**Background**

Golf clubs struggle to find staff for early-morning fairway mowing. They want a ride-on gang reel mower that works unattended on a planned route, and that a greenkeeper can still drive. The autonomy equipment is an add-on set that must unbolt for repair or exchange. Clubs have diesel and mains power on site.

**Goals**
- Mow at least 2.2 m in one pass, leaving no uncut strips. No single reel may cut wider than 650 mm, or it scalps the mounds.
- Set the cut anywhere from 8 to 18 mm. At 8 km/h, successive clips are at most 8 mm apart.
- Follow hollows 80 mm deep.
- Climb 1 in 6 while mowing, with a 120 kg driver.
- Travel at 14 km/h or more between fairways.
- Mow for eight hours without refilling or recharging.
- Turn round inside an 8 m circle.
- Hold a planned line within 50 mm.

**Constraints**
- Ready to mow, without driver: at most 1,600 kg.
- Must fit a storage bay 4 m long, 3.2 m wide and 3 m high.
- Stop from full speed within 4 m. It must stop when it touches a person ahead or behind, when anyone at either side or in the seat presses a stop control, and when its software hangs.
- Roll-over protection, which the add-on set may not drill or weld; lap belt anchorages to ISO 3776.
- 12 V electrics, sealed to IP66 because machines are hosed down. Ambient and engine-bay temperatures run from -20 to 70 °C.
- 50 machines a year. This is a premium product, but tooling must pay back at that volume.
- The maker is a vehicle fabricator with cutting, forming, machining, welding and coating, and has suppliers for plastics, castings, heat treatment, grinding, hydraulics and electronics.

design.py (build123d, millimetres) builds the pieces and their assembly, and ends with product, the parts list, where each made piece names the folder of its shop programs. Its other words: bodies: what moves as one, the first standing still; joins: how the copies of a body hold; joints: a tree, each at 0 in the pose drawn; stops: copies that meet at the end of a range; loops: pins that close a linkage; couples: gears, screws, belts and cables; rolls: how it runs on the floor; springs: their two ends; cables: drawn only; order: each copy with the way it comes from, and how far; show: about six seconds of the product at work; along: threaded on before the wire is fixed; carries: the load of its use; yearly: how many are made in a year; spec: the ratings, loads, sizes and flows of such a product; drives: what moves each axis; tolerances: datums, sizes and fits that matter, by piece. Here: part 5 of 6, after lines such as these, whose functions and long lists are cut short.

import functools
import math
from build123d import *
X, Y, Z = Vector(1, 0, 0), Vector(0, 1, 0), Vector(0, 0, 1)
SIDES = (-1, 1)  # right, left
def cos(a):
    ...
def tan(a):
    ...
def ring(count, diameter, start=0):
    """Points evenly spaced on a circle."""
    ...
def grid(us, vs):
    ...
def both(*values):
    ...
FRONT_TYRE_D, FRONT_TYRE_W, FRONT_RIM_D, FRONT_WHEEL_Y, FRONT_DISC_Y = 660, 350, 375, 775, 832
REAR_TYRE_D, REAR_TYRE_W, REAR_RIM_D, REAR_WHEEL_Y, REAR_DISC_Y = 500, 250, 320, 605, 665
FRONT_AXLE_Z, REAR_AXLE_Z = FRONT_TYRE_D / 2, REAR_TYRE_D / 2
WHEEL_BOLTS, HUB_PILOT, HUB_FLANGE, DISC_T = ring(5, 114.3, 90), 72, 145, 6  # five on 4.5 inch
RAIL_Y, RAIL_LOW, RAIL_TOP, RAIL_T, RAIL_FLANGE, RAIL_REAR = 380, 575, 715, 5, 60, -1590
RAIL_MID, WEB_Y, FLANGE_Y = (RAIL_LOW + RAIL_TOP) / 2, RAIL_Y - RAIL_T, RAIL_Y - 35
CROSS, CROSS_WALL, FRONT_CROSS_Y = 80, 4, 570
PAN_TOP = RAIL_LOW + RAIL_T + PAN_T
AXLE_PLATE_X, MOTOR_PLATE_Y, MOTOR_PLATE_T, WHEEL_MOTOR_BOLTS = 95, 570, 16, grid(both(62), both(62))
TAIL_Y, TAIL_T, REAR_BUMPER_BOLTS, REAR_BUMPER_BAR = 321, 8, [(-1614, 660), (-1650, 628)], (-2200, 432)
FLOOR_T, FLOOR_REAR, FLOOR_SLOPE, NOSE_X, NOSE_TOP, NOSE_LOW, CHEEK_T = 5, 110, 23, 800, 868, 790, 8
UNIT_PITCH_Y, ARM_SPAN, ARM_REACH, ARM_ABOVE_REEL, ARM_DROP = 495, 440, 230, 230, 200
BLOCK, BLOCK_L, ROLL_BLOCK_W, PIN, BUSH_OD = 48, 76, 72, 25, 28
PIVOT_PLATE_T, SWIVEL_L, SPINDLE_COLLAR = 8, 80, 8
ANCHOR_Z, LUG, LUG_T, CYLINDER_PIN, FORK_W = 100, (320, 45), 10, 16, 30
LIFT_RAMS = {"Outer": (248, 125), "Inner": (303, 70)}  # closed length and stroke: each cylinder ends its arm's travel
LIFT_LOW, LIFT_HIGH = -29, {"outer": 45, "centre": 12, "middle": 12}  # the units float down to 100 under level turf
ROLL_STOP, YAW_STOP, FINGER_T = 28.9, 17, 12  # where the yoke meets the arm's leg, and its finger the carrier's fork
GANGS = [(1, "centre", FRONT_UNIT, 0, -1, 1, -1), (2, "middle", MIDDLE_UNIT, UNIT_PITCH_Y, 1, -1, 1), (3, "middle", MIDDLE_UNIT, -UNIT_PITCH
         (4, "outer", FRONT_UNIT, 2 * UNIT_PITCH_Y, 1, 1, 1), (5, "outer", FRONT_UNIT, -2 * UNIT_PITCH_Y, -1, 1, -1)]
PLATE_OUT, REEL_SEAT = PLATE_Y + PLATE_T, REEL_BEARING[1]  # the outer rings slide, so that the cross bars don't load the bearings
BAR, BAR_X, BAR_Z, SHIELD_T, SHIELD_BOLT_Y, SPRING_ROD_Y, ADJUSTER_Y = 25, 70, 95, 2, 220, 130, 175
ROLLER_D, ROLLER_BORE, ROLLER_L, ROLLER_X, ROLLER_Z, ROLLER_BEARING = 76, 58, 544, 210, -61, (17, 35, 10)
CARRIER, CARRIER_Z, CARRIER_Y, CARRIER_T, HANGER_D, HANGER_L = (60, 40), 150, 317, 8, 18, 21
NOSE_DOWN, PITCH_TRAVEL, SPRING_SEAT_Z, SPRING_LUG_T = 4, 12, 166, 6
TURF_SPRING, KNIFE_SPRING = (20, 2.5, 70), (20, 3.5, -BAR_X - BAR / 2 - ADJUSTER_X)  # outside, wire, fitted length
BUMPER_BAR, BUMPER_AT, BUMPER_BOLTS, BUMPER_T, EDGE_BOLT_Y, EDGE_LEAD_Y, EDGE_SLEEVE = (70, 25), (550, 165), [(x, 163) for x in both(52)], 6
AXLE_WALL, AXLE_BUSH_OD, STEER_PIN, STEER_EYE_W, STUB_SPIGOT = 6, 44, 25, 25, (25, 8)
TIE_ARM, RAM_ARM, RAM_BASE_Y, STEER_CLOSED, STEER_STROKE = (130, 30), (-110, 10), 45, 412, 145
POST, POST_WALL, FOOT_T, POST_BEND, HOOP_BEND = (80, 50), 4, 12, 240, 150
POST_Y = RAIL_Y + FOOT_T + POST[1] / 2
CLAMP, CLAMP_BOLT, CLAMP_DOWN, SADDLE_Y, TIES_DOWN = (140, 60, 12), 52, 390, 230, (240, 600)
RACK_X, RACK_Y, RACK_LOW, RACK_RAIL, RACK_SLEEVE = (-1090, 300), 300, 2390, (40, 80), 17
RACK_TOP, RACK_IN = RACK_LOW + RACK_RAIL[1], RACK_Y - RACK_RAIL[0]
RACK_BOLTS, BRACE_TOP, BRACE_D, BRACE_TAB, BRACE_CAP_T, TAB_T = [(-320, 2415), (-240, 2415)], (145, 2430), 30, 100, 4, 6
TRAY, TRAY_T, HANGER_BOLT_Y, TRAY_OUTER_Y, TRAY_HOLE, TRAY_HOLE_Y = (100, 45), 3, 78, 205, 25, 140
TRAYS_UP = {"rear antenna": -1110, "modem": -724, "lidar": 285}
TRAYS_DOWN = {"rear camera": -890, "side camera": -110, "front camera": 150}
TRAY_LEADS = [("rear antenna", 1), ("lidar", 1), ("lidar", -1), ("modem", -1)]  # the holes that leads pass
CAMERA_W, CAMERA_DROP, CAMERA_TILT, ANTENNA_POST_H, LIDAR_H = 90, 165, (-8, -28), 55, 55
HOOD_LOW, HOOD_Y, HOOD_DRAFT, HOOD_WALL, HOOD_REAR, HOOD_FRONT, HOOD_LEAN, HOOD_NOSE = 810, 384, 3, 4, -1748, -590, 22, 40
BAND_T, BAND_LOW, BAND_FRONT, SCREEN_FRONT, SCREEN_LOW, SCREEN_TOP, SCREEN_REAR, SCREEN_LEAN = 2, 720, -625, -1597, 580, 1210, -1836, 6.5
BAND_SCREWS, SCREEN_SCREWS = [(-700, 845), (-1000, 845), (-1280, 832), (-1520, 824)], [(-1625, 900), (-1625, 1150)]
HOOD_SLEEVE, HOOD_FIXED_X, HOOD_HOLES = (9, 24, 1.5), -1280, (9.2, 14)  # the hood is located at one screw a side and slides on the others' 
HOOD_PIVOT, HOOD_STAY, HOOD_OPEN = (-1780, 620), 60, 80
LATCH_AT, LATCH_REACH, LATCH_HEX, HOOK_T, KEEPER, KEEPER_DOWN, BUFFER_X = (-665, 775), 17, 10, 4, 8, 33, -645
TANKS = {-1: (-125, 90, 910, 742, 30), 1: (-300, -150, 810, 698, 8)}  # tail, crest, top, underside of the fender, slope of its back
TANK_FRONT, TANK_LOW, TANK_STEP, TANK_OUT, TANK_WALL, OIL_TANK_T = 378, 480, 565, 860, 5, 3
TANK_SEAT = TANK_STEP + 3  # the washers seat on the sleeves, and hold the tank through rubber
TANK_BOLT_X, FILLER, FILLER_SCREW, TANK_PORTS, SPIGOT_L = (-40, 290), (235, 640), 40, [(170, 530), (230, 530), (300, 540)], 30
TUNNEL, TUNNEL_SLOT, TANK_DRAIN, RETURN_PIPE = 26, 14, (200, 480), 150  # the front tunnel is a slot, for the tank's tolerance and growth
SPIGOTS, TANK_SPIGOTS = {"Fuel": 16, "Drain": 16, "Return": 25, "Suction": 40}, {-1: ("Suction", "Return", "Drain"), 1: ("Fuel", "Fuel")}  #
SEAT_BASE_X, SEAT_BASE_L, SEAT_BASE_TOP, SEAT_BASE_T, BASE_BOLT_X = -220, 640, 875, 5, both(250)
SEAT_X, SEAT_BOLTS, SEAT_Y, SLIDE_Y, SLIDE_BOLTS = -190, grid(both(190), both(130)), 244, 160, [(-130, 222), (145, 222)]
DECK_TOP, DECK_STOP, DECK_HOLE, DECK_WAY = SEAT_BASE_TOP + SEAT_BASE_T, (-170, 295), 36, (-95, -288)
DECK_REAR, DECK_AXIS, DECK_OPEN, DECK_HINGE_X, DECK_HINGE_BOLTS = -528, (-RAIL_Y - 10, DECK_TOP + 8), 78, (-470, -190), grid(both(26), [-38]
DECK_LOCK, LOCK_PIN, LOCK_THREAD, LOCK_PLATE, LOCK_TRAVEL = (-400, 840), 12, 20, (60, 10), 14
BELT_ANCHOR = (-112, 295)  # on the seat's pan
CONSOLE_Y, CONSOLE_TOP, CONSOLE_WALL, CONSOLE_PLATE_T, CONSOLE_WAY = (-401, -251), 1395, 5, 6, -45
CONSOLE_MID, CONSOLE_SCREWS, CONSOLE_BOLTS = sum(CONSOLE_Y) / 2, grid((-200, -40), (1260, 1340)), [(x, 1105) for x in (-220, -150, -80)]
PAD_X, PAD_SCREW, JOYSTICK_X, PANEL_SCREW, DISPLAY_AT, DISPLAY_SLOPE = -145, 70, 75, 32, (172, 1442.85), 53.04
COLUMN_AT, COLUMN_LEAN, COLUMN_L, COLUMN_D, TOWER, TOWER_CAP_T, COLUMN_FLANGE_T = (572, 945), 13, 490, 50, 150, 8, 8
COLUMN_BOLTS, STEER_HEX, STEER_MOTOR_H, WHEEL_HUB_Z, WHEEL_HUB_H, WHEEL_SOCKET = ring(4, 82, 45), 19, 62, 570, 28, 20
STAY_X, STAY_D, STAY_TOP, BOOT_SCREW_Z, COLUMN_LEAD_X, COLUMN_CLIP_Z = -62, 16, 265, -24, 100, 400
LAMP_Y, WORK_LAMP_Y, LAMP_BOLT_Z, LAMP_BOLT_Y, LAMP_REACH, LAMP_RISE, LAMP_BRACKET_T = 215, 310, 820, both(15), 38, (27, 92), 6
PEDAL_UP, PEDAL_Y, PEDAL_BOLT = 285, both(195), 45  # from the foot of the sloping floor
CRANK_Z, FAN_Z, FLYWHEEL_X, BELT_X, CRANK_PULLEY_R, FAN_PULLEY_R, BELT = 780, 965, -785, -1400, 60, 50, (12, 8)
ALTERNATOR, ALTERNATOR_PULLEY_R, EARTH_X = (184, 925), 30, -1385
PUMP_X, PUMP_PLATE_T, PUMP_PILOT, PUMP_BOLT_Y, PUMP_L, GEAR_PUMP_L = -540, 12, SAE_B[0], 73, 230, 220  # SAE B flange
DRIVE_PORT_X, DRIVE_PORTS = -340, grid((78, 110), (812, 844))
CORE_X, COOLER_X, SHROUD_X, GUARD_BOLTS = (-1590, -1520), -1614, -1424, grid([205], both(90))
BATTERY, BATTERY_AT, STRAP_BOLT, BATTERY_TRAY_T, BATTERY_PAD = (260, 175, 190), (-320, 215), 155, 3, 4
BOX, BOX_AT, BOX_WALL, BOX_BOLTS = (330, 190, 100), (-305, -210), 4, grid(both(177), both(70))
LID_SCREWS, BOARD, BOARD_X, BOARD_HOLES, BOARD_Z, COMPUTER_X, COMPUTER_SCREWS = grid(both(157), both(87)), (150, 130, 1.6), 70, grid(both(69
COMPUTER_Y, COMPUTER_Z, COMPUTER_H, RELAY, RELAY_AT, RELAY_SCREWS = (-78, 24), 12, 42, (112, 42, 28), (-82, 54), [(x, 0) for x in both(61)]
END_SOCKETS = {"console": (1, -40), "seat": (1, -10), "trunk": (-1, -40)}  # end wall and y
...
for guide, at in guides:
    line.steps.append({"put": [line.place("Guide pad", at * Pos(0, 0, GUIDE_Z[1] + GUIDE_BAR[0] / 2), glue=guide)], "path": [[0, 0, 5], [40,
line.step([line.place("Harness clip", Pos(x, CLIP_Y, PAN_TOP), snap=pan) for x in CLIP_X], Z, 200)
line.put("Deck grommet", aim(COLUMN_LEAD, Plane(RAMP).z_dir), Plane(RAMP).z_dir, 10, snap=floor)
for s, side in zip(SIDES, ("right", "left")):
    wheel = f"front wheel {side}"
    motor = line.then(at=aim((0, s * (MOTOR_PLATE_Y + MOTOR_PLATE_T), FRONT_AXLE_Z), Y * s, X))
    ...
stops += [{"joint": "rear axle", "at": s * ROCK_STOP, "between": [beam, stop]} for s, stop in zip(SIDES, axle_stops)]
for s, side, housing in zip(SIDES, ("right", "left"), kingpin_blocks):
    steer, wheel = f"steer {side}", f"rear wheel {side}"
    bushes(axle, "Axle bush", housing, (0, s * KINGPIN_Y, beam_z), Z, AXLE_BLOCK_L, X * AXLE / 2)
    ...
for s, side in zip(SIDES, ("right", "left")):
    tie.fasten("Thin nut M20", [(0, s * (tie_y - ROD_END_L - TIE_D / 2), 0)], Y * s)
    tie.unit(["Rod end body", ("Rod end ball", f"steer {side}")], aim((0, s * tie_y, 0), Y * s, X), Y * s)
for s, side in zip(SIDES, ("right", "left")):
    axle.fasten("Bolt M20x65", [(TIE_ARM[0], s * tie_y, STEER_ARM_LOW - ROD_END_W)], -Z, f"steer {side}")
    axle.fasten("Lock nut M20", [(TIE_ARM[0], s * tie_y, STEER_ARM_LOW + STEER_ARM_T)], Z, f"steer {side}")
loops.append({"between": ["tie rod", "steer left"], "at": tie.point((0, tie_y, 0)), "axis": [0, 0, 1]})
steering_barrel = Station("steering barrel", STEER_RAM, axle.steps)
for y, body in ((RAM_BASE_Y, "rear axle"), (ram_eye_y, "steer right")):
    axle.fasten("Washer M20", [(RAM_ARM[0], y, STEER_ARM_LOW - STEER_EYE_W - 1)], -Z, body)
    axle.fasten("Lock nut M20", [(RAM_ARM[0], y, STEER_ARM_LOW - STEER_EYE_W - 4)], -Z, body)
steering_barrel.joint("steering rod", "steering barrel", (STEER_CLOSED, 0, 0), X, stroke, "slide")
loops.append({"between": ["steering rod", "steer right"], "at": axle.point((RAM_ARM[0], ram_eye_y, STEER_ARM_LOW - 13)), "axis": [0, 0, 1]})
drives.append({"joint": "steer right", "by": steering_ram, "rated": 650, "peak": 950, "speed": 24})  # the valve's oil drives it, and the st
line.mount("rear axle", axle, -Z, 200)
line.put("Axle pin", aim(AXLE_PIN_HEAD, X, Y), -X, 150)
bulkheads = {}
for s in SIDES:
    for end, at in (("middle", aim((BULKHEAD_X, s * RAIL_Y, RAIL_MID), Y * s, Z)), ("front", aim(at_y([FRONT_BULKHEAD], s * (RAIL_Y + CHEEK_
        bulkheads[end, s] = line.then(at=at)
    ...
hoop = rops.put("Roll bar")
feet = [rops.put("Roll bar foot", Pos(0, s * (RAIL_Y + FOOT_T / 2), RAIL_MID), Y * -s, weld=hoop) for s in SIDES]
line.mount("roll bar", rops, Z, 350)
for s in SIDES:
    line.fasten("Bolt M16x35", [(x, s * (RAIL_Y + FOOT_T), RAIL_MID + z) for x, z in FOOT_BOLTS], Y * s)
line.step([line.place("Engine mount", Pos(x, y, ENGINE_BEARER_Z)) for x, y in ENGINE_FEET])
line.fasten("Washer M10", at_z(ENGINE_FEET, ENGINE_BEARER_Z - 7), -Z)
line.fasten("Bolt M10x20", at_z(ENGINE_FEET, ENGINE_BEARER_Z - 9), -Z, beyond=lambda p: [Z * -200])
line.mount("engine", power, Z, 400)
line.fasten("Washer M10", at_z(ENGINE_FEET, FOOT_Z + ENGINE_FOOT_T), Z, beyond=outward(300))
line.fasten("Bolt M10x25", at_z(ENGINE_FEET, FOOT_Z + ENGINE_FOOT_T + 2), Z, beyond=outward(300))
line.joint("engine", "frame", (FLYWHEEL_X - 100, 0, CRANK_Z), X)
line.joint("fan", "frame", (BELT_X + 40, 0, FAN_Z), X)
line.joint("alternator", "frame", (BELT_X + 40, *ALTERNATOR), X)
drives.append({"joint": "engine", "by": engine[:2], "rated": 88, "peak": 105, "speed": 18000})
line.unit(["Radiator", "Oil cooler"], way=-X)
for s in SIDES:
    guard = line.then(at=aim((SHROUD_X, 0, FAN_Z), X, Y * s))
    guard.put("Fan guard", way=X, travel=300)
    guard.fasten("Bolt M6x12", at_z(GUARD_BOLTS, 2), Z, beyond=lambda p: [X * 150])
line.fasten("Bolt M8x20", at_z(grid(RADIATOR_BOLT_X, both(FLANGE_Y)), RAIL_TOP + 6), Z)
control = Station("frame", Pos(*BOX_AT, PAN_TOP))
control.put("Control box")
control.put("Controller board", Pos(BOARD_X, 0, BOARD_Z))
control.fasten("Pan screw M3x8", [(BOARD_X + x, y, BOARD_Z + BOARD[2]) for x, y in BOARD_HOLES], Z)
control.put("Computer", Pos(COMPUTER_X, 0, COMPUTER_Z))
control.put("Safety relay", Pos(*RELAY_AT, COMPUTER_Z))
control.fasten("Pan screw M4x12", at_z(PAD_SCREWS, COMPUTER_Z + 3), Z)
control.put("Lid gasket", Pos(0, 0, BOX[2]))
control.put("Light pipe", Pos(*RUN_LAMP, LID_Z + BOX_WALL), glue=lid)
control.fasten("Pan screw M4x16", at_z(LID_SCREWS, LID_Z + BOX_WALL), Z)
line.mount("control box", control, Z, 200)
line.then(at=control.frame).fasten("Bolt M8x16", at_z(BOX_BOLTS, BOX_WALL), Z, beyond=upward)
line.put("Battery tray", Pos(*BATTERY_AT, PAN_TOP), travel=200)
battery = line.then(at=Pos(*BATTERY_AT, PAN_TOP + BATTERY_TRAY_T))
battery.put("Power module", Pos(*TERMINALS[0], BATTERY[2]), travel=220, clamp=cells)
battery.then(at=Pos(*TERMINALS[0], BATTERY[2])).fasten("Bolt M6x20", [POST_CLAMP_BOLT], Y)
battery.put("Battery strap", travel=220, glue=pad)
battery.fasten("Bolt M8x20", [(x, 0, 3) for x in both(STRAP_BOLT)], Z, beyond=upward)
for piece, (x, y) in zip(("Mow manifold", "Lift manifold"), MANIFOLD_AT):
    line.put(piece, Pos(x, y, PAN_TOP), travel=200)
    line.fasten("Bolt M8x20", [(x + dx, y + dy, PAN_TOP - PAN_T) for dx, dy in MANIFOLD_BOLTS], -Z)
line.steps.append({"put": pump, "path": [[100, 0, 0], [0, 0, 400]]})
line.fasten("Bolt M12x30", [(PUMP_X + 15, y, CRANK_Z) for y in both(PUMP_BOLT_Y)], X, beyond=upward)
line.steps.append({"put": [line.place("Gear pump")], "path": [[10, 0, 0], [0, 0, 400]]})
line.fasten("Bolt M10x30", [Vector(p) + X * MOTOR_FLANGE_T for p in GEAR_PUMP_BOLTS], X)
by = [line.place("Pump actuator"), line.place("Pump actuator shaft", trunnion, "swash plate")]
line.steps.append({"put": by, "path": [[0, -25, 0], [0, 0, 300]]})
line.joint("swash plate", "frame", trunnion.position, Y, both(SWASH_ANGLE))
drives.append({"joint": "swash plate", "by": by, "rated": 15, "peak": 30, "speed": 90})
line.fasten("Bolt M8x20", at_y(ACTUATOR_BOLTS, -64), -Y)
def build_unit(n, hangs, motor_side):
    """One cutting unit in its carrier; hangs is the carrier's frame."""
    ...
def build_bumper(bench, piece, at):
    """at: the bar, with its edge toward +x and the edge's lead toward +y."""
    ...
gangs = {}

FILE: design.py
for n, kind, (x, z), y, out, along, motor_side in GANGS:
    lift, roll, yaw, pitch = (f"{word} {n}" for word in ("lift", "roll", "yaw", "pitch"))
    pivot = Pos(x - along * ARM_REACH, y - out * ARM_SPAN, z + ARM_ABOVE_REEL)
    ahead, span = X * along, (LIFT_LOW, LIFT_HIGH[kind])

    # The arm, its yoke and its cylinder
    arm = Station(lift, pivot)
    tube = arm.put("Lift arm", aim((0, 0, 0), Z * along * out, ahead))
    root = arm.put("Pivot block", aim((0, 0, 0), X, Y), Y * -out, weld=tube)
    tip = Vector(along * (SPINDLE_SHOULDER - SWIVEL_L / 2), out * ARM_SPAN, 0)
    nose = arm.put("Roll block", aim(tip, X, Y), Y * out, weld=tube)
    arm.put("Lift lug", Rot(0, 0, 90 - 90 * out), weld=tube)
    arm.put("Arm plug", aim((along * (ARM_REACH + BLOCK / 2), out * LEG_Y, 0), ahead, Y), ahead, 30, press=tube)
    bushes(arm, "Pivot bush", root, (0, 0, 0), X, BLOCK_L, Z * -BLOCK / 2)
    bushes(arm, "Pivot bush", nose, tip, X, BLOCK_L, Z * BLOCK / 2)
    yoke, swivel = Station(roll, pivot), Vector(along * ARM_REACH, out * ARM_SPAN, 0)
    socket = yoke.put("Pivot block", Pos(swivel) * Rot(0, 0, 90 + 90 * out))
    yoke.put("Roll spindle", aim(swivel - ahead * (ARM_REACH - SPINDLE_SHOULDER), -ahead), -ahead, weld=socket)
    finger = yoke.put("Yaw finger", aim(swivel, Z, ahead), ahead, weld=socket)
    bushes(yoke, "Pivot bush", socket, swivel, Z, BLOCK_L, Y * out * BLOCK / 2)
    arm.mount(f"yoke {n}", yoke, ahead, 130)
    arm.fasten("Washer M20", [tip - ahead * SWIVEL_L / 2], -ahead, roll)
    arm.fasten("Lock nut M20", [tip - ahead * (SWIVEL_L / 2 + 3)], -ahead, roll)
    on_frame, half = line.then(at=pivot), CROSS / 2 + PIVOT_PLATE_T
    anchor, lug = Z * ANCHOR_Z, Vector(0, out * LUG[0], LUG[1])
    ram = on_frame.then(f"lift barrel {n}", aim(anchor, ahead.cross(lug - anchor), lug - anchor))
    size = "Outer" if kind == "outer" else "Inner"
    closed = LIFT_RAMS[size][0]
    by = [ram.place(f"{size} lift cylinder barrel"), ram.place(f"{size} lift cylinder rod", Pos((lug - anchor).length - closed, 0, 0), f"lift rod {n}")]
    on_frame.step(by, -Z, 300)
    line.mount(f"lift arm {n}", arm, -Z)
    for piece, nut, at, reach, body in (("Pivot pin", "Lock nut M20", Vector(), half, None), ("Anchor pin", "Lock nut M12", anchor, half, None), ("Fork pin", "Lock nut M12", lug, FORK_W / 2, f"lift rod {n}")):
        on_frame.put(piece, aim(at - ahead * reach, ahead, Y), -ahead, 2 * reach + 40, body)
        on_frame.fasten(nut, [at + ahead * reach], ahead, body)
    stroke, turns = swing((0, ANCHOR_Z), (0, 0), LUG, span)
    on_frame.joint(lift, "frame", (0, 0, 0), X * out, span)
    on_frame.joint(f"lift barrel {n}", "frame", anchor, X * out)
    ram.joint(f"lift rod {n}", f"lift barrel {n}", (closed, 0, 0), X, stroke, "slide")
    loops.append({"between": [f"lift rod {n}", lift], "at": on_frame.point(lug), "axis": [1, 0, 0]})
    drives.append({"joint": lift, "by": by, "rated": 450, "peak": 800, "speed": 20, "brake": True})  # the brake is the lift manifold's load check
    on_frame.joint(roll, lift, tip, X * out, both(ROLL_STOP), holds_by="load", after={lift: 4})  # the turf rolls, yaws and pitches the unit; for its whole roll it must be clear of the ground
    stops += [{"joint": roll, "at": a, "between": [socket, tube]} for a in both(ROLL_STOP)]

    # The carrier, with the cutting unit hung in it
    hangs = Pos(x, y, z)
    carrier = Station(yaw, hangs)
    cross = carrier.put("Carrier tube", Pos(0, 0, CARRIER_Z))
    cheeks = [carrier.put("Carrier plate", Pos(0, s * (CARRIER_Y + CARRIER_T / 2), 0), Y * s, weld=cross) for s in SIDES]
    carrier.put("Yaw post", Pos(0, 0, POST_SHOULDER), weld=cross)
    fork = carrier.put("Yaw fork", aim((0, 0, CARRIER_Z + 5), Z, ahead), ahead, weld=cross)
    carrier.put("Spring lug", NOSE_DOWN_AT * Pos(0, out * SPRING_ROD_Y, SPRING_SEAT_Z), X, weld=cross)
    bench, drive = build_unit(n, hangs, motor_side)
    bench.mount(f"carrier {n}", carrier)
    for s in SIDES:
        hangers = bench.step([bench.place("Hanger bush", aim((e * BAR_X, s * PLATE_OUT, BAR_Z), Y * s)) for e in SIDES], Y * s, 40)
        bench.fasten("Bolt M10x60", [(e * BAR_X, s * (PLATE_OUT + HANGER_L + 3), BAR_Z) for e in SIDES], Y * s)
    seat = Vector(BAR_X, out * SPRING_ROD_Y, SPRING_SEAT_Z)
    top = seat + Z * TURF_SPRING[2]
    springs.append({"copy": bench.put("Turf spring", Pos(seat)), "from": [yaw, bench.point(seat)], "to": [pitch, bench.point(top)]})
    bench.fasten("Washer M10", [top], Z)
    bench.fasten("Bolt M10x150", [top + Z * 2], Z)
    if along > 0:
        bumper = Station(yaw, hangs)
        build_bumper(bumper, "Front bumper arm", Pos(BUMPER_AT[0], 0, BUMPER_AT[1]) * Rot(180 * (y > 0), 0, 0))
        on_carrier = Station(yaw, hangs, bench.steps)
        on_carrier.mount(f"bumper {n}", bumper)
        for s in SIDES:
            on_carrier.fasten("Bolt M8x16", at_y(BUMPER_BOLTS, s * (CARRIER_Y + CARRIER_T + BUMPER_T)), Y * s)
    line.mount(f"cutting unit {n}", bench, -Z, 130)
    line.fasten("Washer M20", [(x, y, z + POST_SHOULDER + SWIVEL_L)], Z, yaw)
    line.fasten("Lock nut M20", [(x, y, z + POST_SHOULDER + SWIVEL_L + 3)], Z, yaw)
    on_frame.joint(yaw, roll, swivel, Z, both(YAW_STOP), holds_by="load")
    stops += [{"joint": yaw, "at": a, "between": [finger, fork]} for a in both(YAW_STOP)]
    bench.joint(pitch, yaw, (-BAR_X, 0, BAR_Z), -Y, (0, PITCH_TRAVEL), holds_by="load")
    stops += [{"joint": pitch, "at": a, "between": [hangers[1], cheeks[1]]} for a in (0, PITCH_TRAVEL)]
    bench.joint(f"reel {n}", pitch, (0, 0, 0), Y)
    for e, end in zip(SIDES, ("rear", "front")):
        bench.joint(f"{end} roller {n}", pitch, (e * ROLLER_X, 0, ROLLER_Z), Y)
    gangs[n] = {"motor": drive, "ram": ram, "closed": closed, "carrier": carrier, "arm": arm}

# Tanks
for s, tank in zip(SIDES, ("Oil tank", "Fuel tank")):
    fitted = Station("frame")
    shell = fitted.put(tank)
    fitted.step([fitted.place(f"{kind} spigot", aim(p, Y * -s), weld=shell) for p, kind in zip(at_y(TANK_PORTS, s * RAIL_Y), TANK_SPIGOTS[s])], Y * -s, RETURN_PIPE + 20)
    fitted.put("Tank drain" if s > 0 else "Steel tank drain", aim((TANK_DRAIN[0], s * TANK_DRAIN[1], TANK_LOW), -Z), -Z, 30, weld=shell)
    filler = fitted.then(at=Pos(FILLER[0], s * FILLER[1], TANKS[s][2]))
    screw_on(filler, "Filler cap", shell, grid(both(FILLER_SCREW), [0]), "Filler gasket")
    line.mount(tank.lower(), fitted, Y * s, 250)
    line.step([line.place("Tank sleeve", aim((x, s * RAIL_Y, RAIL_MID), Y * s)) for x in TANK_BOLT_X], Y * s, 220)
    line.fasten("Tank cushion", [(x, s * TANK_STEP, RAIL_MID) for x in TANK_BOLT_X], Y * s)
    line.fasten("Tank washer", [(x, s * TANK_SEAT, RAIL_MID) for x in TANK_BOLT_X], Y * s)
    line.fasten("Bolt M12x220", [(x, s * (TANK_SEAT + 4), RAIL_MID) for x in TANK_BOLT_X], Y * s)
    line.fasten("Lock nut M12", [(x, s * WEB_Y, RAIL_MID) for x in TANK_BOLT_X], Y * -s, beyond=over_the_rail)

# Hood
hood = Station("hood")
screen, bands = hood.put("Rear screen"), []
on_band = lambda s: Pos(on_flank(s, 0, HOOD_LOW, BAND_T / 2)) * Rot(s * HOOD_DRAFT, 0, 0)
for s in SIDES:
    bands.append(hood.put("Hood band", on_band(s), Y * s, weld=screen))
    hood.put("Hood hinge block", Pos(HOOD_PIVOT[0] + HOOD_STAY / 2, s * HINGE_Y, HOOD_PIVOT[1]) * Rot(0, 0, 90 - 90 * s), Y * -s, weld=screen)
buffers = [hood.put("Hood buffer", on_band(s) * Pos(BUFFER_X, 0, (BAND_LOW - HOOD_LOW) / cos(HOOD_DRAFT)), -Z, 30, glue=band) for s, band in zip(SIDES, bands)]
hood.steps.append({"put": [hood.place("Hood")], "path": [[0, 0, -30], [1200, 0, 0]]})
for s in SIDES:
    hood.fasten("Hood sleeve", [on_flank(s, x, z, -HOOD_WALL) for x, z in BAND_SCREWS + SCREEN_SCREWS], -flank_way(s))
    hood.fasten("Button screw M6x16", [on_flank(s, x, z, BAND_T) for x, z in BAND_SCREWS + SCREEN_SCREWS], flank_way(s))
    hood.fasten("Lock nut M6", [on_flank(s, x, z, -HOOD_WALL - HOOD_SLEEVE[2]) for x, z in BAND_SCREWS + SCREEN_SCREWS], -flank_way(s))
for s, side in zip(SIDES, ("right", "left")):
    latch = hood.then(at=aim(on_flank(s, *LATCH_AT, BAND_T), flank_way(s), X))
    friction = latch.unit(["Latch barrel", ("Latch knob", f"latch {side}")])
    latch.put("Panel nut", aim((0, 0, -BAND_T), -Z), -Z)
    latch.put("Latch hook", Pos(0, 0, -LATCH_REACH - HOOK_T / 2) * Rot(90 + 90 * s, 0, 0), -Z, body=f"latch {side}")
    latch.fasten("Washer M6", [(0, 0, -LATCH_REACH - HOOK_T)], -Z, f"latch {side}")
    latch.fasten("Bolt M6x12", [(0, 0, -LATCH_REACH - HOOK_T - 1.6)], -Z, f"latch {side}")
    latch.joint(f"latch {side}", "hood", (0, 0, 0), Z * s, (0, 90), holds_by=friction)
bumper = Station("frame")
build_bumper(bumper, "Rear bumper arm", Pos(REAR_BUMPER_BAR[0], 0, REAR_BUMPER_BAR[1]) * Rot(0, 0, 180))
line.mount("rear bumper", bumper, -X)
for s in SIDES:
    line.fasten("Bolt M8x16", at_y(REAR_BUMPER_BOLTS, s * (CARRIER_Y + CARRIER_T + BUMPER_T)), Y * s)
line.steps += [{"group": "hood", "steps": hood.steps}, {"put": ["@hood"], "path": [[-25, 0, 0], [0, 0, 100], [-165, 0, 650]]}]  # down along the roll bar, then forward onto the keepers
for s in SIDES:
    pins = [(HOOD_PIVOT[0] + dx, s * HINGE_Y, HOOD_PIVOT[1]) for dx in (0, HOOD_STAY)]
    hinge = line.step([line.place("Hanger bush", aim(p, Y * -s), "hood") for p in pins], Y * -s, 40)
    line.fasten("Bolt M10x40", [Vector(p) - Y * s * (HANGER_L + 3) for p in pins], Y * -s, "hood")
line.joint("hood", "frame", (HOOD_PIVOT[0], 0, HOOD_PIVOT[1]), -Y, (0, HOOD_OPEN), holds_by="hand", after={"latch right": 90, "latch left": 90})  # open, it leans 30 degrees past centre on its stops
stops += [{"joint": "hood", "at": 0, "between": [buffers[1], feet[1]]}, {"joint": "hood", "at": HOOD_OPEN, "between": [hinge[1], tail_plates[1]]}]

# Seat and console, on a deck that tips up to the right
for s, piece in zip(SIDES, ("Seat base side", "Seat base lock side")):
    base = Station("frame")
    base_side = base.put(piece, Pos(SEAT_BASE_X, s * RAIL_Y, RAIL_TOP) * Rot(0, 0, 90 - 90 * s))
    if s < 0:
        weld_nuts(base, base_side, at_y(HINGE_BOLTS, SEAT_BASE_T - RAIL_Y), Y)
    line.mount(f"{'left' if s > 0 else 'right'} seat base", base, Z, 200)
    line.fasten("Bolt M8x20", [(SEAT_BASE_X + x, s * FLANGE_Y, RAIL_TOP + SEAT_BASE_T) for x in BASE_BOLT_X], Z, beyond=upward)
deck, on_deck = Station("seat deck"), line.then("seat deck")
sheet = deck.put("Seat deck", Pos(SEAT_BASE_X, 0, SEAT_BASE_TOP))
weld_nuts(deck, sheet, [(SEAT_X + x, y, SEAT_BASE_TOP) for x, y in SEAT_BOLTS], -Z)
for x in DECK_HINGE_X:
    leaves = deck.step([deck.place("Deck hinge moving leaf", Pos(x, *DECK_AXIS), weld=sheet), deck.place("Deck hinge fixed leaf", Pos(x, *DECK_AXIS), "frame")], -Y)
lock = aim(at_y([DECK_LOCK], LOCK_Y)[0], Y, -X)
deck.put("Deck lock plate", lock, -Z, weld=sheet)
deck.put("Deck grommet", Pos(*DECK_WAY, DECK_TOP), Z, 10, snap=sheet)
deck.put("Emergency stop button", Pos(*DECK_STOP, DECK_TOP))
deck.put("Panel nut", aim((*DECK_STOP, SEAT_BASE_TOP), -Z), -Z)
line.mount("seat deck", deck, Z, 200)
line.fasten("Bolt M8x20", at_y(HINGE_BOLTS, -RAIL_Y - HINGE_LEAF_T), -Y)
plunger = on_deck.unit(["Deck lock body", ("Deck lock pin", "deck lock")], lock * Pos(0, 0, LOCK_PLATE[1]), Y)
line.joint("seat deck", "frame", (SEAT_BASE_X, *DECK_AXIS), X, (0, DECK_OPEN), holds_by="hand", after={"deck lock": LOCK_TRAVEL})  # open, it leans 14 degrees past centre on the hinges' stops
line.joint("deck lock", "seat deck", lock.position, Y, (0, LOCK_TRAVEL), "slide", holds_by=plunger)
stops += [{"joint": "seat deck", "at": 0, "between": [sheet, base_side]}, {"joint": "seat deck", "at": DECK_OPEN, "between": leaves}]
stops += [{"joint": "deck lock", "at": at, "between": plunger} for at in (0, LOCK_TRAVEL)]
seat = on_deck.then(at=Pos(SEAT_X, 0, DECK_TOP))
seat.put("Seat suspension")
seat.fasten("Bolt M8x20", at_z(SEAT_BOLTS, 6), Z)
seat.unit(["Seat pan", "Seat cushion", "Seat back"])
for s in SIDES:
    seat.fasten("Bolt M8x20", at_y(SLIDE_BOLTS, s * (SLIDE_Y + 6)), Y * s)
for s, piece in zip(SIDES, ("Seat belt buckle", "Seat belt retractor")):
    anchorage = seat.then(at=aim(at_y([BELT_ANCHOR], s * SEAT_Y)[0], Y * s, X * -s))
    anchorage.put(piece)
    anchorage.fasten("Bolt M12x25", [(0, 0, BELT_TAB_T)], Z)
console = Station("seat deck", Pos(0, CONSOLE_MID, 0))
shell = console.put("Console")
console.step([console.place("Rivet nut", aim(p, Y), crimp=shell) for p in at_y(CONSOLE_SCREWS, CONSOLE_Y[1] - CONSOLE_MID)], Y, 25)
console.put("Console plate", Pos(0, -SEAT_Y - CONSOLE_MID - CONSOLE_PLATE_T / 2, 0), Y)
console.fasten("Button screw M5x25", at_y(CONSOLE_SCREWS, -SEAT_Y - CONSOLE_MID), Y)
for piece, at, screws in (("Display", DISPLAY, grid([0], both(PANEL_SCREW + 14))), ("Joystick", Pos(JOYSTICK_X, 0, CONSOLE_TOP), grid([0], both(PANEL_SCREW))), ("Armrest", Pos(PAD_X, 0, CONSOLE_TOP), grid(both(PAD_SCREW), [0]))):
    screw_on(console.then(at=at), piece, shell, screws)
line.mount("console", console, -Y)
on_deck.fasten("Bolt M8x20", at_y(CONSOLE_BOLTS, -SEAT_Y - CONSOLE_PLATE_T), -Y)

# Steering column, pedals and lamps
column.unit(["Steering valve", ("Steering valve spool", "steering wheel")], way=-Z, travel=170)
mast = Station("frame", COLUMN)
foot = mast.put("Column foot")
pipe = mast.put("Column tube", Pos(0, 0, COLUMN_FLANGE_T), weld=foot)
mast.put("Column stay", way=-X, weld=[foot, pipe])
mast.put("Column flange", Pos(0, 0, COLUMN_L - COLUMN_FLANGE_T), weld=pipe)
by = mast.unit(["Steering motor", ("Steering rotor", "steering wheel")])
mast.fasten("Bolt M10x20", at_z(COLUMN_BOLTS, COLUMN_L - COLUMN_FLANGE_T), -Z, beyond=outward(150))
column.mount("column", mast)
column.fasten("Bolt M10x35", at_z(COLUMN_BOLTS, COLUMN_FLANGE_T), Z, beyond=outward(150))
column.put("Column boot", way=X, travel=180)
for s in SIDES:
    column.fasten("Washer M6", [(0, s * (TOWER / 2 + 3), BOOT_SCREW_Z)], Y * s)
    column.fasten("Bolt M6x12", [(0, s * (TOWER / 2 + 4.6), BOOT_SCREW_Z)], Y * s)
line.steps.append({"put": [column.place("Column clip", Pos(0, 0, COLUMN_CLIP_Z), tie=pipe)], "in_place": "tied"})
helm = column.then("steering wheel")
helm.put("Steering shaft", travel=640)
helm.fasten("Set screw M6x16", [(0, STEER_HEX / 2 + 16, SET_SCREW_Z)], Y)
helm.put("Steering wheel", Pos(0, 0, WHEEL_HUB_Z))
helm.fasten("Washer M10", [(0, 0, WHEEL_HUB_Z + WHEEL_HUB_H)], Z)
helm.fasten("Bolt M10x30", [(0, 0, WHEEL_HUB_Z + WHEEL_HUB_H + 2)], Z)
helm.joint("steering wheel", "frame", (0, 0, COLUMN_L + 30), Z, both(720))  # oil links it to the knuckles: 4.5 turns one way and 2.8 back, with no fixed centre
drives.append({"joint": "steering wheel", "by": by, "rated": 8, "peak": 20, "speed": 480})
front_box = line.then(at=RAMP * Pos(*JUNCTION_AT, -FLOOR_T))
front_box.put("Junction box", way=-Z, travel=60)
front_box.fasten("Bolt M8x16", [(0, y, FLOOR_T) for y in both(HANGER_BOLT_Y)], Z)
for y in PEDAL_Y:
    pedal = line.then(at=RAMP * Pos(PEDAL_UP, y, 0))
    pedal.put("Pedal")
    pedal.fasten("Bolt M8x20", [(0, dy, 6) for dy in both(PEDAL_BOLT)], Z)
for y, piece, rise in (*((y, "Headlamp bracket", LAMP_RISE[0]) for y in both(LAMP_Y)), (WORK_LAMP_Y, "Work lamp bracket", LAMP_RISE[1])):
    nose = line.then(at=Pos(NOSE_X, y, LAMP_BOLT_Z))
    nose.put(piece, way=X)
    nose.fasten("Bolt M6x20", [(LAMP_BRACKET_T, dy, 0) for dy in LAMP_BOLT_Y], X)
    nose.fasten("Lock nut M6", [(-FLOOR_T, dy, 0) for dy in LAMP_BOLT_Y], -X, beyond=lambda p: [Z * -120, X * 300])
    if piece == "Headlamp bracket":
        nose.unit(["Lamp housing", "Lamp lens"], Pos(LAMP_REACH, 0, rise - LAMP_BRACKET_T), X)
        nose.fasten("Bolt M10x16", [(LAMP_REACH, 0, rise)], Z)
    else:
        work_lamp = nose.then(at=Pos(LAMP_REACH, 0, rise) * Rot(0, 0, -45))
        work_lamp.unit(["Work lamp", "Work lamp lens"])
        nose.fasten("Bolt M10x16", [(LAMP_REACH, 0, rise - LAMP_BRACKET_T)], -Z)

# Sensor rack
rack = Station("frame")
up, down = (lambda x: Pos(x, 0, RACK_TOP)), (lambda x: Pos(x, 0, RACK_LOW) * Rot(0, 180, 0))
trays = [rack.put("Rack tray", flip(x)) for flip, row in ((up, TRAYS_UP), (down, TRAYS_DOWN)) for x in row.values()]
for s in SIDES:
    middle = Vector(0, s * (RACK_Y + RACK_IN) / 2, (RACK_LOW + RACK_TOP) / 2)
    rail = rack.put("Rack rail", Pos(middle), Y * s, weld=trays)
    rack.step([rack.place("Rack sleeve", aim(p, Y * s), weld=rail) for p in at_y((*RACK_BOLTS, BRACE_TOP), s * RACK_IN)], Y * s, 50)
    for e, x in zip(SIDES, RACK_X):
        rack.put("Rail plug", aim(middle + X * x, X * e, Y), X * e, 30, press=rail)
for s in SIDES:
    saddle = Station("frame")
    pad = saddle.put("Clamp plate", HOOP * Pos(0, s * SADDLE_Y, POST[1] / 2))
    saddle.put("Rack gusset", Pos(0, s * (RACK_IN - TAB_T / 2), 0), weld=pad)
    rack.mount(f"{'left' if s > 0 else 'right'} saddle", saddle, -Z)
    rack.fasten("Bolt M10x60", at_y(RACK_BOLTS, s * RACK_Y), Y * s)
    rack.fasten("Lock nut M10", at_y(RACK_BOLTS, s * (RACK_IN - TAB_T)), Y * -s)
for tray, side in TRAY_LEADS:
    rack.put("Tray grommet", Pos(TRAYS_UP[tray], side * TRAY_HOLE_Y, RACK_TOP), Z, 10, snap=trays[list(TRAYS_UP).index(tray)])
for piece, x in zip(("Antenna post", "Modem antenna", "Lidar"), TRAYS_UP.values()):
    rack.put(piece, Pos(x, 0, RACK_TOP))
    rack.fasten("Bolt M10x16", [(x, 0, RACK_TOP - TRAY_T)], -Z)
rack_box = rack.then(at=Pos(TRAYS_UP["modem"], 0, RACK_TOP - TRAY_T))
rack_box.put("Junction box", way=-Z)
rack_box.fasten("Bolt M8x16", [(0, y, TRAY_T) for y in both(HANGER_BOLT_Y)], Z)
rack.put("Rear antenna", Pos(TRAYS_UP["rear antenna"], 0, RACK_TOP + ANTENNA_POST_H))
rack.put("Front antenna", Pos(TRAYS_UP["lidar"], 0, RACK_TOP + LIDAR_H))
for y in both(TRAY_OUTER_Y):
    rack.unit(["Lamp housing", "Lamp lens"], Pos(TRAYS_UP["lidar"], y, RACK_TOP - TRAY_T), -Z)
    rack.fasten("Bolt M10x16", [(TRAYS_UP["lidar"], y, RACK_TOP)], Z)
    rack.put("Radar" if y > 0 else "Rear camera", Pos(TRAYS_DOWN["rear camera"], y, RACK_LOW), -Z)
    rack.fasten("Bolt M10x16", [(TRAYS_DOWN["rear camera"], y, RACK_LOW + TRAY_T)], Z)
cameras = []
for x, tilt in zip((TRAYS_DOWN["side camera"], TRAYS_DOWN["front camera"]), CAMERA_TILT):
    for s in SIDES:
        rack.put("Camera hanger", Pos(x, s * CAMERA_W / 2, RACK_LOW) * Rot(0, 0, 90 - 90 * s), -Z)
        rack.fasten("Bolt M8x20", [(x, s * HANGER_BOLT_Y, RACK_LOW - 3)], -Z)
        rack.fasten("Lock nut M8", [(x, s * HANGER_BOLT_Y, RACK_LOW + TRAY_T)], Z)
    cameras.append(rack.then(at=Pos(x, 0, RACK_LOW - CAMERA_DROP) * Rot(0, tilt, 0)))
    rack.unit(["Camera", "Camera window"], cameras[-1].frame, -Z)
    for s in SIDES:
        rack.fasten("Bolt M8x16", [(x, s * (CAMERA_W / 2 + 3), RACK_LOW - CAMERA_DROP)], Y * s)
line.mount("rack", rack, Z, 300)
top = line.then(at=HOOP)
for s in SIDES:
    bolts = [(x, s * SADDLE_Y) for x in both(CLAMP_BOLT)]
    top.put("Clamp plate", Pos(0, s * SADDLE_Y, -POST[1] / 2 - CLAMP[2]), -Z)
    top.fasten("Bolt M10x90", at_z(bolts, -POST[1] / 2 - CLAMP[2]), -Z)
    top.fasten("Lock nut M10", at_z(bolts, POST[1] / 2 + CLAMP[2]), Z)
    line.steps += [{"put": [top.place("Cable tie", Pos(0, s * POST_Y, -down), tie=hoop)], "in_place": "tied"} for down in TIES_DOWN]
    clamp = top.then(at=aim((0, s * POST_Y, -CLAMP_DOWN), Y * s, X))
    clamp.put("Clamp plate", Pos(0, 0, POST[1] / 2))
    clamp.put("Clamp plate", Pos(0, 0, -POST[1] / 2 - CLAMP[2]), -Z)
    if s < 0:
        brace = Station("frame")
        start = BRACE_LOW + BRACE_WAY * BRACE_TAB
        strut = brace.put("Rack brace", aim(start, BRACE_RUN, BRACE_RUN.cross(Y.cross(BRACE_RUN)).normalized()))
        for at, way in ((BRACE_LOW, BRACE_WAY), (BRACE_HIGH, -BRACE_WAY)):
            cap = brace.put("Brace cap", aim(at + way * BRACE_TAB, -way), -way, weld=strut)
            brace.put("Brace tab", aim(at, Y, way), -way, weld=cap)
        line.mount("brace", brace, -Y)
        line.fasten("Bolt M10x60", [BRACE_HIGH - Y * TAB_T / 2], -Y)
        line.fasten("Lock nut M10", [(BRACE_HIGH.X, -RACK_IN, BRACE_HIGH.Z)], Y)
    for x in both(CLAMP_BOLT):
        braced = s < 0 < x
        clamp.fasten("Bolt M10x100" if braced else "Bolt M10x90", [(x, 0, POST[1] / 2 + CLAMP[2] + TAB_T * braced)], Z)
    clamp.fasten("Lock nut M10", [(x, 0, -POST[1] / 2 - CLAMP[2]) for x in both(CLAMP_BOLT)], -Z)

# Wheels
treads = []
for end, x, z, y, disc in (("front", 0, FRONT_AXLE_Z, FRONT_WHEEL_Y, FRONT_DISC_Y), ("rear", REAR_X, REAR_AXLE_Z, REAR_WHEEL_Y, REAR_DISC_Y)):
    for s, side in zip(SIDES, ("right", "left")):
        wheel = line.then(f"{end} wheel {side}", aim((x, s * y, z), Y * s, X))
        treads.append([wheel.body, wheel.unit([f"{end.capitalize()} tyre", f"{end.capitalize()} rim"], travel=300)[0]])
        wheel.fasten("Bolt M12x25", at_z(WHEEL_BOLTS, disc - y + DISC_T), Z)

# Hoses and cables. Their ferrules, plugs and most of their ties are left out, and a lead of several cores is drawn as one
#
# Oil, at 3000 rpm
#   Wheels: 105 l/min in the closed loop, to two motors side by side: 130 rpm, 16 km/h. The steering's return, 22 l/min, charges the
#   loop, which leaks 9 at the pump and 6 at the motors; the rest flushes the pump's case.
#   Reels: 35 l/min to the three front motors in series, and as much to the two middle ones: 1800 rpm. A reel takes 8 N m in mown turf,
#   7.5 kW for all five; 20 N m is what one of them bears in a thick patch.
#   Lift: 7 l/min. The middle units' hold valve lets them follow the front ones by 1480, so that all five lift on one line.
#   The working returns meet in the mow manifold, and pass cooler and filter. The case drains have a line of their own to the tank.
# Supply rails
#   12 V, 570 A cranking: battery to starter, 35 mm2; the return is by the earth straps and the frame. The alternator gives 60 A, and
#   the machine takes 43 at most.
#   12 V from the key's relay on the battery post, in five cores with a fuse each:
#     15 A, controller board, 12 A;  7.5 A, computer, 5 A;  7.5 A, pump servo, 5 A;  15 A, steering motor, 10 A;  15 A, lamps and sensors, 11 A.
#   The safety relay's three paths cut the board's coil rail, the pump servo and the steering motor.
#   5 V, 0.3 A: the board's step-down module, for its controller, CAN transceiver, pedals and encoders.
# Loads and inputs
#   Reel motors: two proportional valves, 1.5 A each, low-side drivers with a resetting fuse each; mow manifold's harness.
#   Lift cylinders and wheel brakes: lift, lower, float, hold and brake release valves, likewise; lift manifold's harness.
#   Wheel motors: the pump's swash plate servo, CAN, own driver, and the charge pressure switch; servo lead.
#   Steering motor, CAN, own driver, on an L-coded socket; pedals, lamps and front safety edges: front harness and junction box.
#   Engine: start, glow and speed by CAN to its own controller, and the fuel solenoid from the coil rail; engine harness.
#   Fan and alternator are belt-driven.
#   Wheel and lift encoders: leads to the lift manifold's junction. Steering encoder: through the left stop box.
#   Joystick and display, CAN; mode key and reset: console lead. Seat switch: seat lead.
#   Antennas, lidar, radar, cameras and rack lamps: computer; two trunks up the roll bar to the rack's junction box.
#   Three stop buttons and four safety edges, in series on two channels, hold the safety relay, as do the controller's watchdog pulses.
#   When it drops, it stays out until it is reset: the reels stop, the fuel is cut, and the servo's damped spring slows the machine
#   from 16 km/h in 1.5 s, at 0.3 g. The brakes' delay orifice lets them bite only then, so the rear wheels stay down.

def run(bench, *corners):
    """A stretch of cable that stays with the bench's body and turns at these corners."""
    return bench, [Vector(c) for c in corners]


def lay(d, *runs, finish="black rubber"):
    """A cable along the runs, with bends of up to 4 d; from one run to the next it hangs free."""
    through = []
    for bench, corners in runs:
        legs = [b - a for a, b in zip(corners, corners[1:])]
        halves = [0, *(tan(a.get_angle(b) / 2) for a, b in zip(legs, legs[1:])), 0]
        spots = [(corners[0], legs[0])]
        for k in range(1, len(legs)):
            r = min(4 * d, *(0.97 * legs[j].length / (halves[j] + halves[j + 1]) for j in (k - 1, k)))
            spots += [(corners[k] + leg.normalized() * (side * r * halves[k]), leg) for side, leg in zip(SIDES, legs[k - 1:])]
        through += [[bench.body, bench.point(p), bench.way(way)] for p, way in (*spots, (corners[-1], legs[-1]))]
    cables.append({"d": d, "finish": finish, "through": through})


def past(bench, point, way):
    """A short run through a point."""
    return run(bench, point, Vector(point) + Vector(way).normalized() * 12)


HOSE, SLEEVED_HOSE, BIG_HOSE, SMALL_HOSE, DRAIN_HOSE, RETURN_HOSE, SUCTION_HOSE, FUEL_HOSE, HARNESS, LEAD = 16, 21, 19, 10, 23, 27, 42, 11, 10, 5
LINES = (-1, 0, 1)  # three lines side by side
MANIFOLD_TOP, (MOW_Y, LIFT_Y) = PAN_TOP + MANIFOLD[2], (y for _, y in MANIFOLD_AT)
UNDER_FLOOR, OVER_RAIL, UNDER_RACK = RAIL_TOP - 19, RAIL_TOP + 28.2, RACK_LOW - 12  # heights of the main ways
on_ramp, on_hoop = line.then(at=RAMP), line.then(at=HOOP)

# Reel motors: two working lines and a drain from a bulkhead each
for n, kind, _, y, out, _, motor_side in GANGS:
    s = motor_side
    for k, (port_x, port_y, port_z) in zip(LINES, MOTOR_PORTS):
        port, bulkhead = run(gangs[n]["motor"], (port_x, port_y + 30, port_z), (port_x, port_y, port_z)), bulkheads["middle" if kind == "middle" else "front", s]
        across, top = k * BULKHEAD_PITCH, BULKHEAD_TOP
        if kind == "middle":
            way = [run(bulkhead, (BULKHEAD_HEAD, -across, top), (BULKHEAD_HEAD, -across, top + 20)), past(line, (BULKHEAD_X + 40 - s * across * 0.85, s * 950, 730), (0, s, -0.85))]
        elif kind == "outer":
            way = [run(bulkhead, (BULKHEAD_HEAD, -across, top), (BULKHEAD_HEAD, -across, top + 20)), past(line, (730, s * 600 + 24 * k, 600), (0.45, s * 0.3, -1)),
                   past(gangs[n]["arm"], (200 + ARM_REACH - 24 * k * s, s * 260, 20), (0, s, -0.1)), past(gangs[n]["carrier"], (50 - 24 * k * s, s * 200, 315), (-0.35, s, 0.05))]
        else:
            way = [run(bulkhead, (BULKHEAD_HEAD + 35, across, 31), (BULKHEAD_HEAD + 55, across, 31)), past(line, (1070 + 24 * k, -395 + 23 * k, 570 - 6 * k), (0, 0.05, -1)), past(gangs[n]["carrier"], (170, -385 + (0, -25, 20)[k + 1], 225 + 24 * (k < 0)), (-1, 0, 0))]
        lay(SLEEVED_HOSE, *way, port)

# Mow manifold to the bulkheads; the ports are staggered, to leave room for the hoses' nuts
for k, (across, up) in zip(LINES, ring(3, BULKHEAD_CIRCLE, -30)[::-1]):
    right, left, (front_x, front_z), odd = MOW_Y - 30 + 20 * k, MOW_Y + 30 + 20 * k, FRONT_BULKHEAD, 1 if k else -1
    z = 619 + 16 * odd
    lay(HOSE, run(line, (MANIFOLD[0] / 2, right, z), (250, right, z), (370, right, UNDER_FLOOR), (470, right, UNDER_FLOOR), (front_x + across, right, front_z + up), (front_x + across, -RAIL_Y - CHEEK_T, front_z + up)))
    z = 619 - 16 * odd
    lay(HOSE, run(line, (MANIFOLD[0] / 2, left, z), (320 - 22 * k, left, z), (330 - 22 * k, 248 + 22 * k, UNDER_FLOOR), (470, 248 + 22 * k, UNDER_FLOOR), (front_x - across, 248 + 22 * k, front_z + up), (front_x - across, RAIL_Y + CHEEK_T, front_z + up)))
    x = -44 + 12 * odd
    lay(HOSE, run(line, (x, right, MANIFOLD_TOP), (x, right, 745), (-640, right, 745), (BULKHEAD_X - across, right, RAIL_MID + up), (BULKHEAD_X - across, -RAIL_Y, RAIL_MID + up)))
    x = -44 - 12 * odd
    lay(HOSE, run(line, (x, left, MANIFOLD_TOP), (x, left, 752), (-250, left, 714), (-670 + 22 * k, left, 714), (-670 + 22 * k, 110, 714), (BULKHEAD_X + across, 300, RAIL_MID + up), (BULKHEAD_X + across, RAIL_Y, RAIL_MID + up)))

# Pumps, wheel motors, tank and cooler
MOTOR_BACK = MOTOR_PLATE_Y + MOTOR_PLATE_T - 160
for (y, z), (e, s) in zip(DRIVE_PORTS, grid(SIDES, SIDES[::-1])):
    lay(BIG_HOSE, run(line, (DRIVE_PORT_X, y, z), (28 * e, y, z), (28 * e, 30 * s, 765 - 40 * s), (28 * e, 30 * s, FRONT_AXLE_Z), (28 * e, s * (MOTOR_BACK - 16), FRONT_AXLE_Z)))
(suction_x, port_z), (return_x, _), (drain_x, drain_z) = TANK_PORTS
SPIGOT_Y = RAIL_Y - SPIGOT_L
lay(SUCTION_HOSE, run(line, (suction_x, -SPIGOT_Y, port_z), (suction_x, -RISER_Y, port_z), (20, *SUCTION[1:]), SUCTION))
for x, y in ((-218, MOW_Y - 25), (-167, MOW_Y + 25)):
    lay(HOSE, run(line, (x, -52, 800), (x, y, 800), (52, y, 800), (52, y, MANIFOLD_TOP)))
lay(SMALL_HOSE, run(line, (-116, 52, 770), (-116, LIFT_Y, 770), (0, LIFT_Y, 770), (0, LIFT_Y, MANIFOLD_TOP)))
lay(SMALL_HOSE, run(line, (-58, LIFT_Y - MANIFOLD[1] / 2, 621), (-58, MOW_Y + MANIFOLD[1] / 2, 621)))  # the lift's return
lay(DRAIN_HOSE, run(line, (-325, -58, 838), (-325, -162, 838), (22, -162, 838), (22, -162, MANIFOLD_TOP)))  # the piston pump's drain, to the manifold's drain gallery
lay(DRAIN_HOSE, run(line, (MANIFOLD[0] / 2, -165, 658), (150, -165, 658), (245, -125, 658), (275, -115, 500), (drain_x, -250, drain_z), (drain_x, -SPIGOT_Y, drain_z)))  # all case drains, to the tank
along_rail, cooler = OVER_RAIL + (RETURN_HOSE - SMALL_HOSE) / 2, lambda s: [(x, s * 225, COOLER_PORT_Z) for x in (-1440, COOLER_X + 30)]
lay(RETURN_HOSE, run(line, (26, MOW_Y - 48, MANIFOLD_TOP), (22, -318, 780), (-230, -313, along_rail), (-1320, -308, along_rail), *cooler(-1)))
lay(RETURN_HOSE, run(line, *cooler(1)[::-1], (-1320, 322, along_rail), (-170, 322, along_rail), (-70, 298, along_rail), (70, 298, 680), (return_x, 298, 680), (return_x, 20, 680), (return_x, -160, port_z), (return_x, -SPIGOT_Y, port_z)))

# Steering: pump to valve, on to charge the piston pump, and two lines to the cylinder
valve_port = lambda x, y: [(COLUMN * Pos(22 * x, 22 * y, -TOWER_CAP_T - 150 - down)).position for down in (0, 92)]
lay(HOSE, run(line, *valve_port(-1, 1), (440, -9, UNDER_FLOOR), (-60, -9, UNDER_FLOOR), (-160, -9, 676), (-269, -9, 676), (-269, -9, CRANK_Z - 41)))
lay(HOSE, run(line, *valve_port(1, 1), (570, 70, UNDER_FLOOR), (380, 9, UNDER_FLOOR), (-100, 9, UNDER_FLOOR), (-200, 42, 716), (PUMP_X + PUMP_L, 42, 716)))
for k, port_x in enumerate(ports_of(STEER_CLOSED, STEER_PIN)):
    y = -330 - 13 * k
    lay(SMALL_HOSE, run(line, *valve_port(2 * k - 1, -1), (560, -24 - 36 * k, 703), (440, -24 - 14 * k, 703), (150 + 14 * k, -24 - 14 * k, 703), (120 + 14 * k, -301 - 11 * k, 703), (-15, -301 - 11 * k, 703), (-70, -303 - 11 * k, OVER_RAIL - 8), (-140, y - 4, OVER_RAIL), (-1340, y, OVER_RAIL), (-1460, y + 76, 700), (-1650, y + 76, 700), (-1650, y + 76, 600)),
        run(steering_barrel, (port_x, 70, 0), (port_x, 34, 0)))

# Lift cylinders and wheel brakes, from a grid of ports in the lift manifold's underside; the encoders' leads leave between them
LIFT_PORTS = {1: [(1, 0.5), (1, -0.5), (0.5, 0)], 2: [(-1, 0.5), (-1, 1.5), (-0.5, 1)], 3: [(-1, -0.5), (-1, -1.5), (-0.5, -1)], 4: [(0, 0.5), (1, 1.5), (0.5, 1)], 5: [(0, -0.5), (1, -1.5), (0.5, -1)]}
for n, kind, _, _, out, along, _ in GANGS:
    for k, port_x, (across, row) in zip(LINES, (*ports_of(gangs[n]["closed"], CYLINDER_PIN), 120), LIFT_PORTS[n]):
        x, y, z = PORT_PITCH * across, LIFT_Y + PORT_PITCH * row, 470 if kind == "outer" else 508
        way = [(x, y, PAN_TOP), (x, y, z), (along * 150, y, z)]
        lane = (1, -1, 0)[k + 1]  # in the order of the cylinder's ports
        way += {"outer": [(305 + 14 * lane, y - 60 * (out < 0), 445 - 16 * lane), (326 - 14 * lane, out * 560, 445 - 4 * lane)], "centre": [(260, y + 25 * lane + 30, z)], "middle": [(-350, out * 150, z + 14 * k - 14)]}[kind]
        lay(SMALL_HOSE if k < 1 else LEAD, run(line, *way), run(gangs[n]["ram"], (port_x, 50, 0), (port_x, 30 if k < 1 else 21, 0)))
for s in SIDES:
    for d, across, row, z in ((8, 0, 1.5, 368), (LEAD, -0.5, 0.1, 292)):
        x, y = PORT_PITCH * across, LIFT_Y + s * PORT_PITCH * row
        lay(d, run(line, (x, y, PAN_TOP), (x, y, z), (0, s * MOTOR_BACK, z)))

# Engine: fuel and coolant
for k, (x, z) in enumerate(TANK_PORTS[:2]):
    y = 100 + 12 * k
    lay(FUEL_HOSE, run(line, (x, SPIGOT_Y, z), (x, y, z), (x, y, 650), (-495 + 10 * k, y, 690), (-510 + 10 * k, y + 70, 740), (-690, y + 60, 740), (-720, y - 10, 965), (-860, y - 10, 965)))
lay(26, run(line, (-1366, 40, 1020), (-1366, 40, 1200), (CORE_X[1] + 8, 40, 1200)))
lay(26, run(line, (-1310, -125, 775), (-1310, -235, 775), (SHROUD_X, -235, 775)))

# Battery, alternator and the control box's harnesses
ENGINE_SOCKET, SUPPLY, REAR_STOPS, LEFT_TRUNK, FRONT_SOCKET, SERVO_SOCKET, RETURN, LIFT_SOCKET, MOW_SOCKET = range(len(GLAND_X))
gland = lambda k: Vector(BOX_AT[0] + GLAND_X[k], BOX_AT[1] + BOX[1] / 2 + 14, PAN_TOP + GLAND_Z)
end_socket = {name: Vector(BOX_AT[0] + e * (BOX[0] / 2 + 14), BOX_AT[1] + y, PAN_TOP + GLAND_Z) for name, (e, y) in END_SOCKETS.items()}
plus, minus = (Vector(battery.point(p)) for p in at_z(TERMINALS, BATTERY[2] + 18))
RED_SHEATH = "#b3201c rubber"
lay(12, run(line, plus, plus + Z * 55, (-510, 240, 850), (-520, 235, 765), (-760, 215, 780), (-810, 195, 815), (-870, 195, 815)), finish=RED_SHEATH)
lay(10, run(line, minus, minus + Z * 45, (-155, 250, 840), (BATTERY_AT[0] + STRAP_BOLT, BATTERY_AT[1], 740), (BATTERY_AT[0] + STRAP_BOLT, BATTERY_AT[1], PAN_TOP + 11.3)))
lay(8, run(line, (-1225, 150, 925), (-1150, 150, 925), (-1150, 150, 830), (-1070, 150, 830)), finish=RED_SHEATH)
for s in SIDES:  # earth straps
    lay(10, run(line, (-1338, s * 125, 720), (-1338, s * 190, 720), (EARTH_X, s * 290, RAIL_MID), (EARTH_X, s * (RAIL_Y - 20), RAIL_MID)))
for start, k, finish in ((plus - Vector(25, 24, 2), SUPPLY, RED_SHEATH), (minus - Vector(0, 9, 5), RETURN, "black rubber")):
    lay(HARNESS, run(line, start, (start.X, 80, start.Z), (gland(k).X, 80, gland(k).Z), gland(k)), finish=finish)
lay(HARNESS, run(line, gland(ENGINE_SOCKET), gland(ENGINE_SOCKET) + Y * 60, (-510, 20, 630), (-527, 200, 630), (-527, 200, 705), (-700, 200, 780), (-750, 160, 790), (-795, 160, 790)))  # engine
lay(6, run(line, *(gland(SERVO_SOCKET) + Vector(0, y, z) for y, z in ((0, 0), (30, 0), (30, 70))), (-275, -100, CRANK_Z), (-372, -100, CRANK_Z)))  # pump servo
lay(8, run(line, gland(MOW_SOCKET), gland(MOW_SOCKET) + Y * 36, (-60, -75, 640), (0, -95, 640), (0, MOW_Y + MANIFOLD[1] / 2, 640)))
lay(HARNESS, run(line, gland(LIFT_SOCKET), gland(LIFT_SOCKET) + Y * 150, (-125, 180, 646), (-MANIFOLD[0] / 2, 180, 646)))

# Inside the control box
WIRE, ENTRY_Z, SOCKET_PINS = 3, BOARD_Z + 5, grid((-7, 0, 7), (-7, 0, 7))


def terminal(x, y, out, clear):
    """The mouth of a terminal, by its place on the board, and the point where its wire turns."""
    mouth = Vector(BOARD_X + x, y, ENTRY_Z) + out
    return [mouth, mouth + out * clear]


def socket_pin(socket, pin, clear):
    (across, up), (l, w) = SOCKET_PINS[pin], (size / 2 - BOX_WALL for size in BOX[:2])
    if socket in END_SOCKETS:
        e, y = END_SOCKETS[socket]
        return [Vector(e * (l - inward), y + across, GLAND_Z + up) for inward in (0, clear)]
    return [Vector(GLAND_X[socket] + across, w - inward, GLAND_Z + up) for inward in (0, clear)]


def relay_pin(pin):
    return [Vector(RELAY_AT) + Vector(*grid(range(-44, 45, 22), both(12))[pin], COMPUTER_Z + RELAY[2])]


def computer_pin(pin):
    return [Vector(COMPUTER_X, sum(COMPUTER_Y) / 2) + Vector(*grid((-40, 0, 40), both(36))[pin], COMPUTER_Z + COMPUTER_H)]


def wire(start, end, z, finish="black rubber"):
    """From one end to the other, at the height z where there is room to turn to it."""
    a, b = (points + [Vector(points[-1].X, points[-1].Y, z)] * (len(points) == 1 or abs(z - points[-1].Z) >= 6 * WIRE) for points in (start, end))
    lay(WIRE, run(control, *a, *b[::-1]), finish=finish)


# Feeds and returns
wire(socket_pin(SUPPLY, 6, 30), terminal(-44, 56.5, Y, 10), 78, RED_SHEATH)  # board's feed
wire(socket_pin(SUPPLY, 5, 44), computer_pin(2), 82, RED_SHEATH)  # computer's feed
wire(socket_pin(SUPPLY, 0, 28), relay_pin(2), 52, RED_SHEATH)  # servo's and steering motor's feeds
wire(relay_pin(7), socket_pin(SERVO_SOCKET, 4, 14), 94, RED_SHEATH)  # servo, behind the relay
wire(relay_pin(8), socket_pin(FRONT_SOCKET, 2, 12), 80, RED_SHEATH)  # steering motor, behind the relay
wire(socket_pin(SUPPLY, 1, 16), socket_pin(LEFT_TRUNK, 0, 24), 68, RED_SHEATH)  # rack's lamps and sensors
wire(socket_pin(LEFT_TRUNK, 6, 12), socket_pin(FRONT_SOCKET, 3, 12), 64, RED_SHEATH)  # front lamps
wire(socket_pin(RETURN, 8, 56), terminal(-53.5, 56.5, Y, 10), 46)
wire(socket_pin(RETURN, 1, 18), computer_pin(5), 86)
wire(socket_pin(RETURN, 4, 30), socket_pin(SERVO_SOCKET, 0, 20), 60)
wire(socket_pin(RETURN, 0, 56), socket_pin(FRONT_SOCKET, 5, 32), 48)
wire(socket_pin(RETURN, 5, 14), socket_pin(LEFT_TRUNK, 5, 38), 90)
wire(terminal(-14.5, 57.5, Y, 28), relay_pin(9), 52)  # coil rail, out and back, and watchdog
# Stop circuit, both channels
wire(relay_pin(3), socket_pin(REAR_STOPS, 6, 10), 52)  # to the stop boxes and the rear edge
wire(socket_pin(REAR_STOPS, 7, 10), socket_pin(FRONT_SOCKET, 6, 30), 68)  # on to the three front edges
wire(socket_pin(FRONT_SOCKET, 1, 46), socket_pin("seat", 6, 16), 58)  # on to the deck's button
wire(socket_pin("seat", 3, 50), relay_pin(5), 58)  # and back
wire(socket_pin("console", 0, 74), relay_pin(6), 56)  # reset key
# CAN, from node to node
wire(socket_pin(ENGINE_SOCKET, 5, 30), computer_pin(0), 70)  # engine to computer
wire(computer_pin(3), terminal(-67.5, -4.5, -X, 16), 76)  # board
wire(terminal(-67.5, -1, -X, 16), socket_pin(FRONT_SOCKET, 4, 14), 46)  # steering motor
wire(socket_pin(FRONT_SOCKET, 7, 10), socket_pin(SERVO_SOCKET, 1, 22), 50)  # servo
wire(socket_pin(SERVO_SOCKET, 7, 42), socket_pin(LIFT_SOCKET, 1, 32), 54)  # lift encoders
wire(socket_pin(LIFT_SOCKET, 7, 66), socket_pin("console", 3, 48), 64)  # joystick and display
# Inputs and outputs
wire(terminal(-67.5, -28.5, -X, 10), socket_pin(FRONT_SOCKET, 8, 70), 70)  # pedals
wire(terminal(-67.5, -36.5, -X, 14), socket_pin(REAR_STOPS, 8, 68), 76)  # steering encoder
wire(terminal(-67.5, -41.5, -X, 12), socket_pin(SERVO_SOCKET, 8, 52), 58)  # charge pressure switch
wire(terminal(67.5, -3.5, X, 10), socket_pin(LIFT_SOCKET, 6, 78), 52)  # wheel encoders
wire(terminal(67.5, 4.5, X, 12), socket_pin("seat", 7, 14), 48)  # seat switch
wire(terminal(67.5, 9.5, X, 18), socket_pin("console", 5, 16), 62)  # mode key
wire(computer_pin(1), socket_pin(LEFT_TRUNK, 7, 68), 66)  # rack's trunks
wire(computer_pin(4), socket_pin("trunk", 1, 70), 72)
wire(terminal(-52.5, -57.5, -Y, 14), socket_pin(ENGINE_SOCKET, 1, 58), 54)  # fuel solenoid
wire(terminal(-38.5, -57.5, -Y, 18), socket_pin(LIFT_SOCKET, 5, 48), 84)  # lift valve
wire(terminal(-24.5, -57.5, -Y, 20), socket_pin(LIFT_SOCKET, 8, 50), 70)  # lower valve
wire(terminal(-10.5, -57.5, -Y, 18), socket_pin(LIFT_SOCKET, 2, 44), 62)  # float valve
wire(terminal(3.5, -57.5, -Y, 10), socket_pin(LIFT_SOCKET, 0, 66), 44)  # hold valve
wire(terminal(17.5, -57.5, -Y, 12), socket_pin(LIFT_SOCKET, 3, 26), 42)  # brake release valve
wire(terminal(31.5, -57.5, -Y, 10), socket_pin(MOW_SOCKET, 2, 64), 80)  # front reels' valve
wire(terminal(45.5, -57.5, -Y, 14), socket_pin(MOW_SOCKET, 6, 12), 68)  # middle reels' valve

# Stop circuit: the two stop boxes and the rear edge. The leads hug the rails, inboard of the steered tyres and above them
STOP_Y, STOP_LOW, UNDER_RAIL = RAIL_Y + 33, RAIL_MID - 26, RAIL_LOW - 9
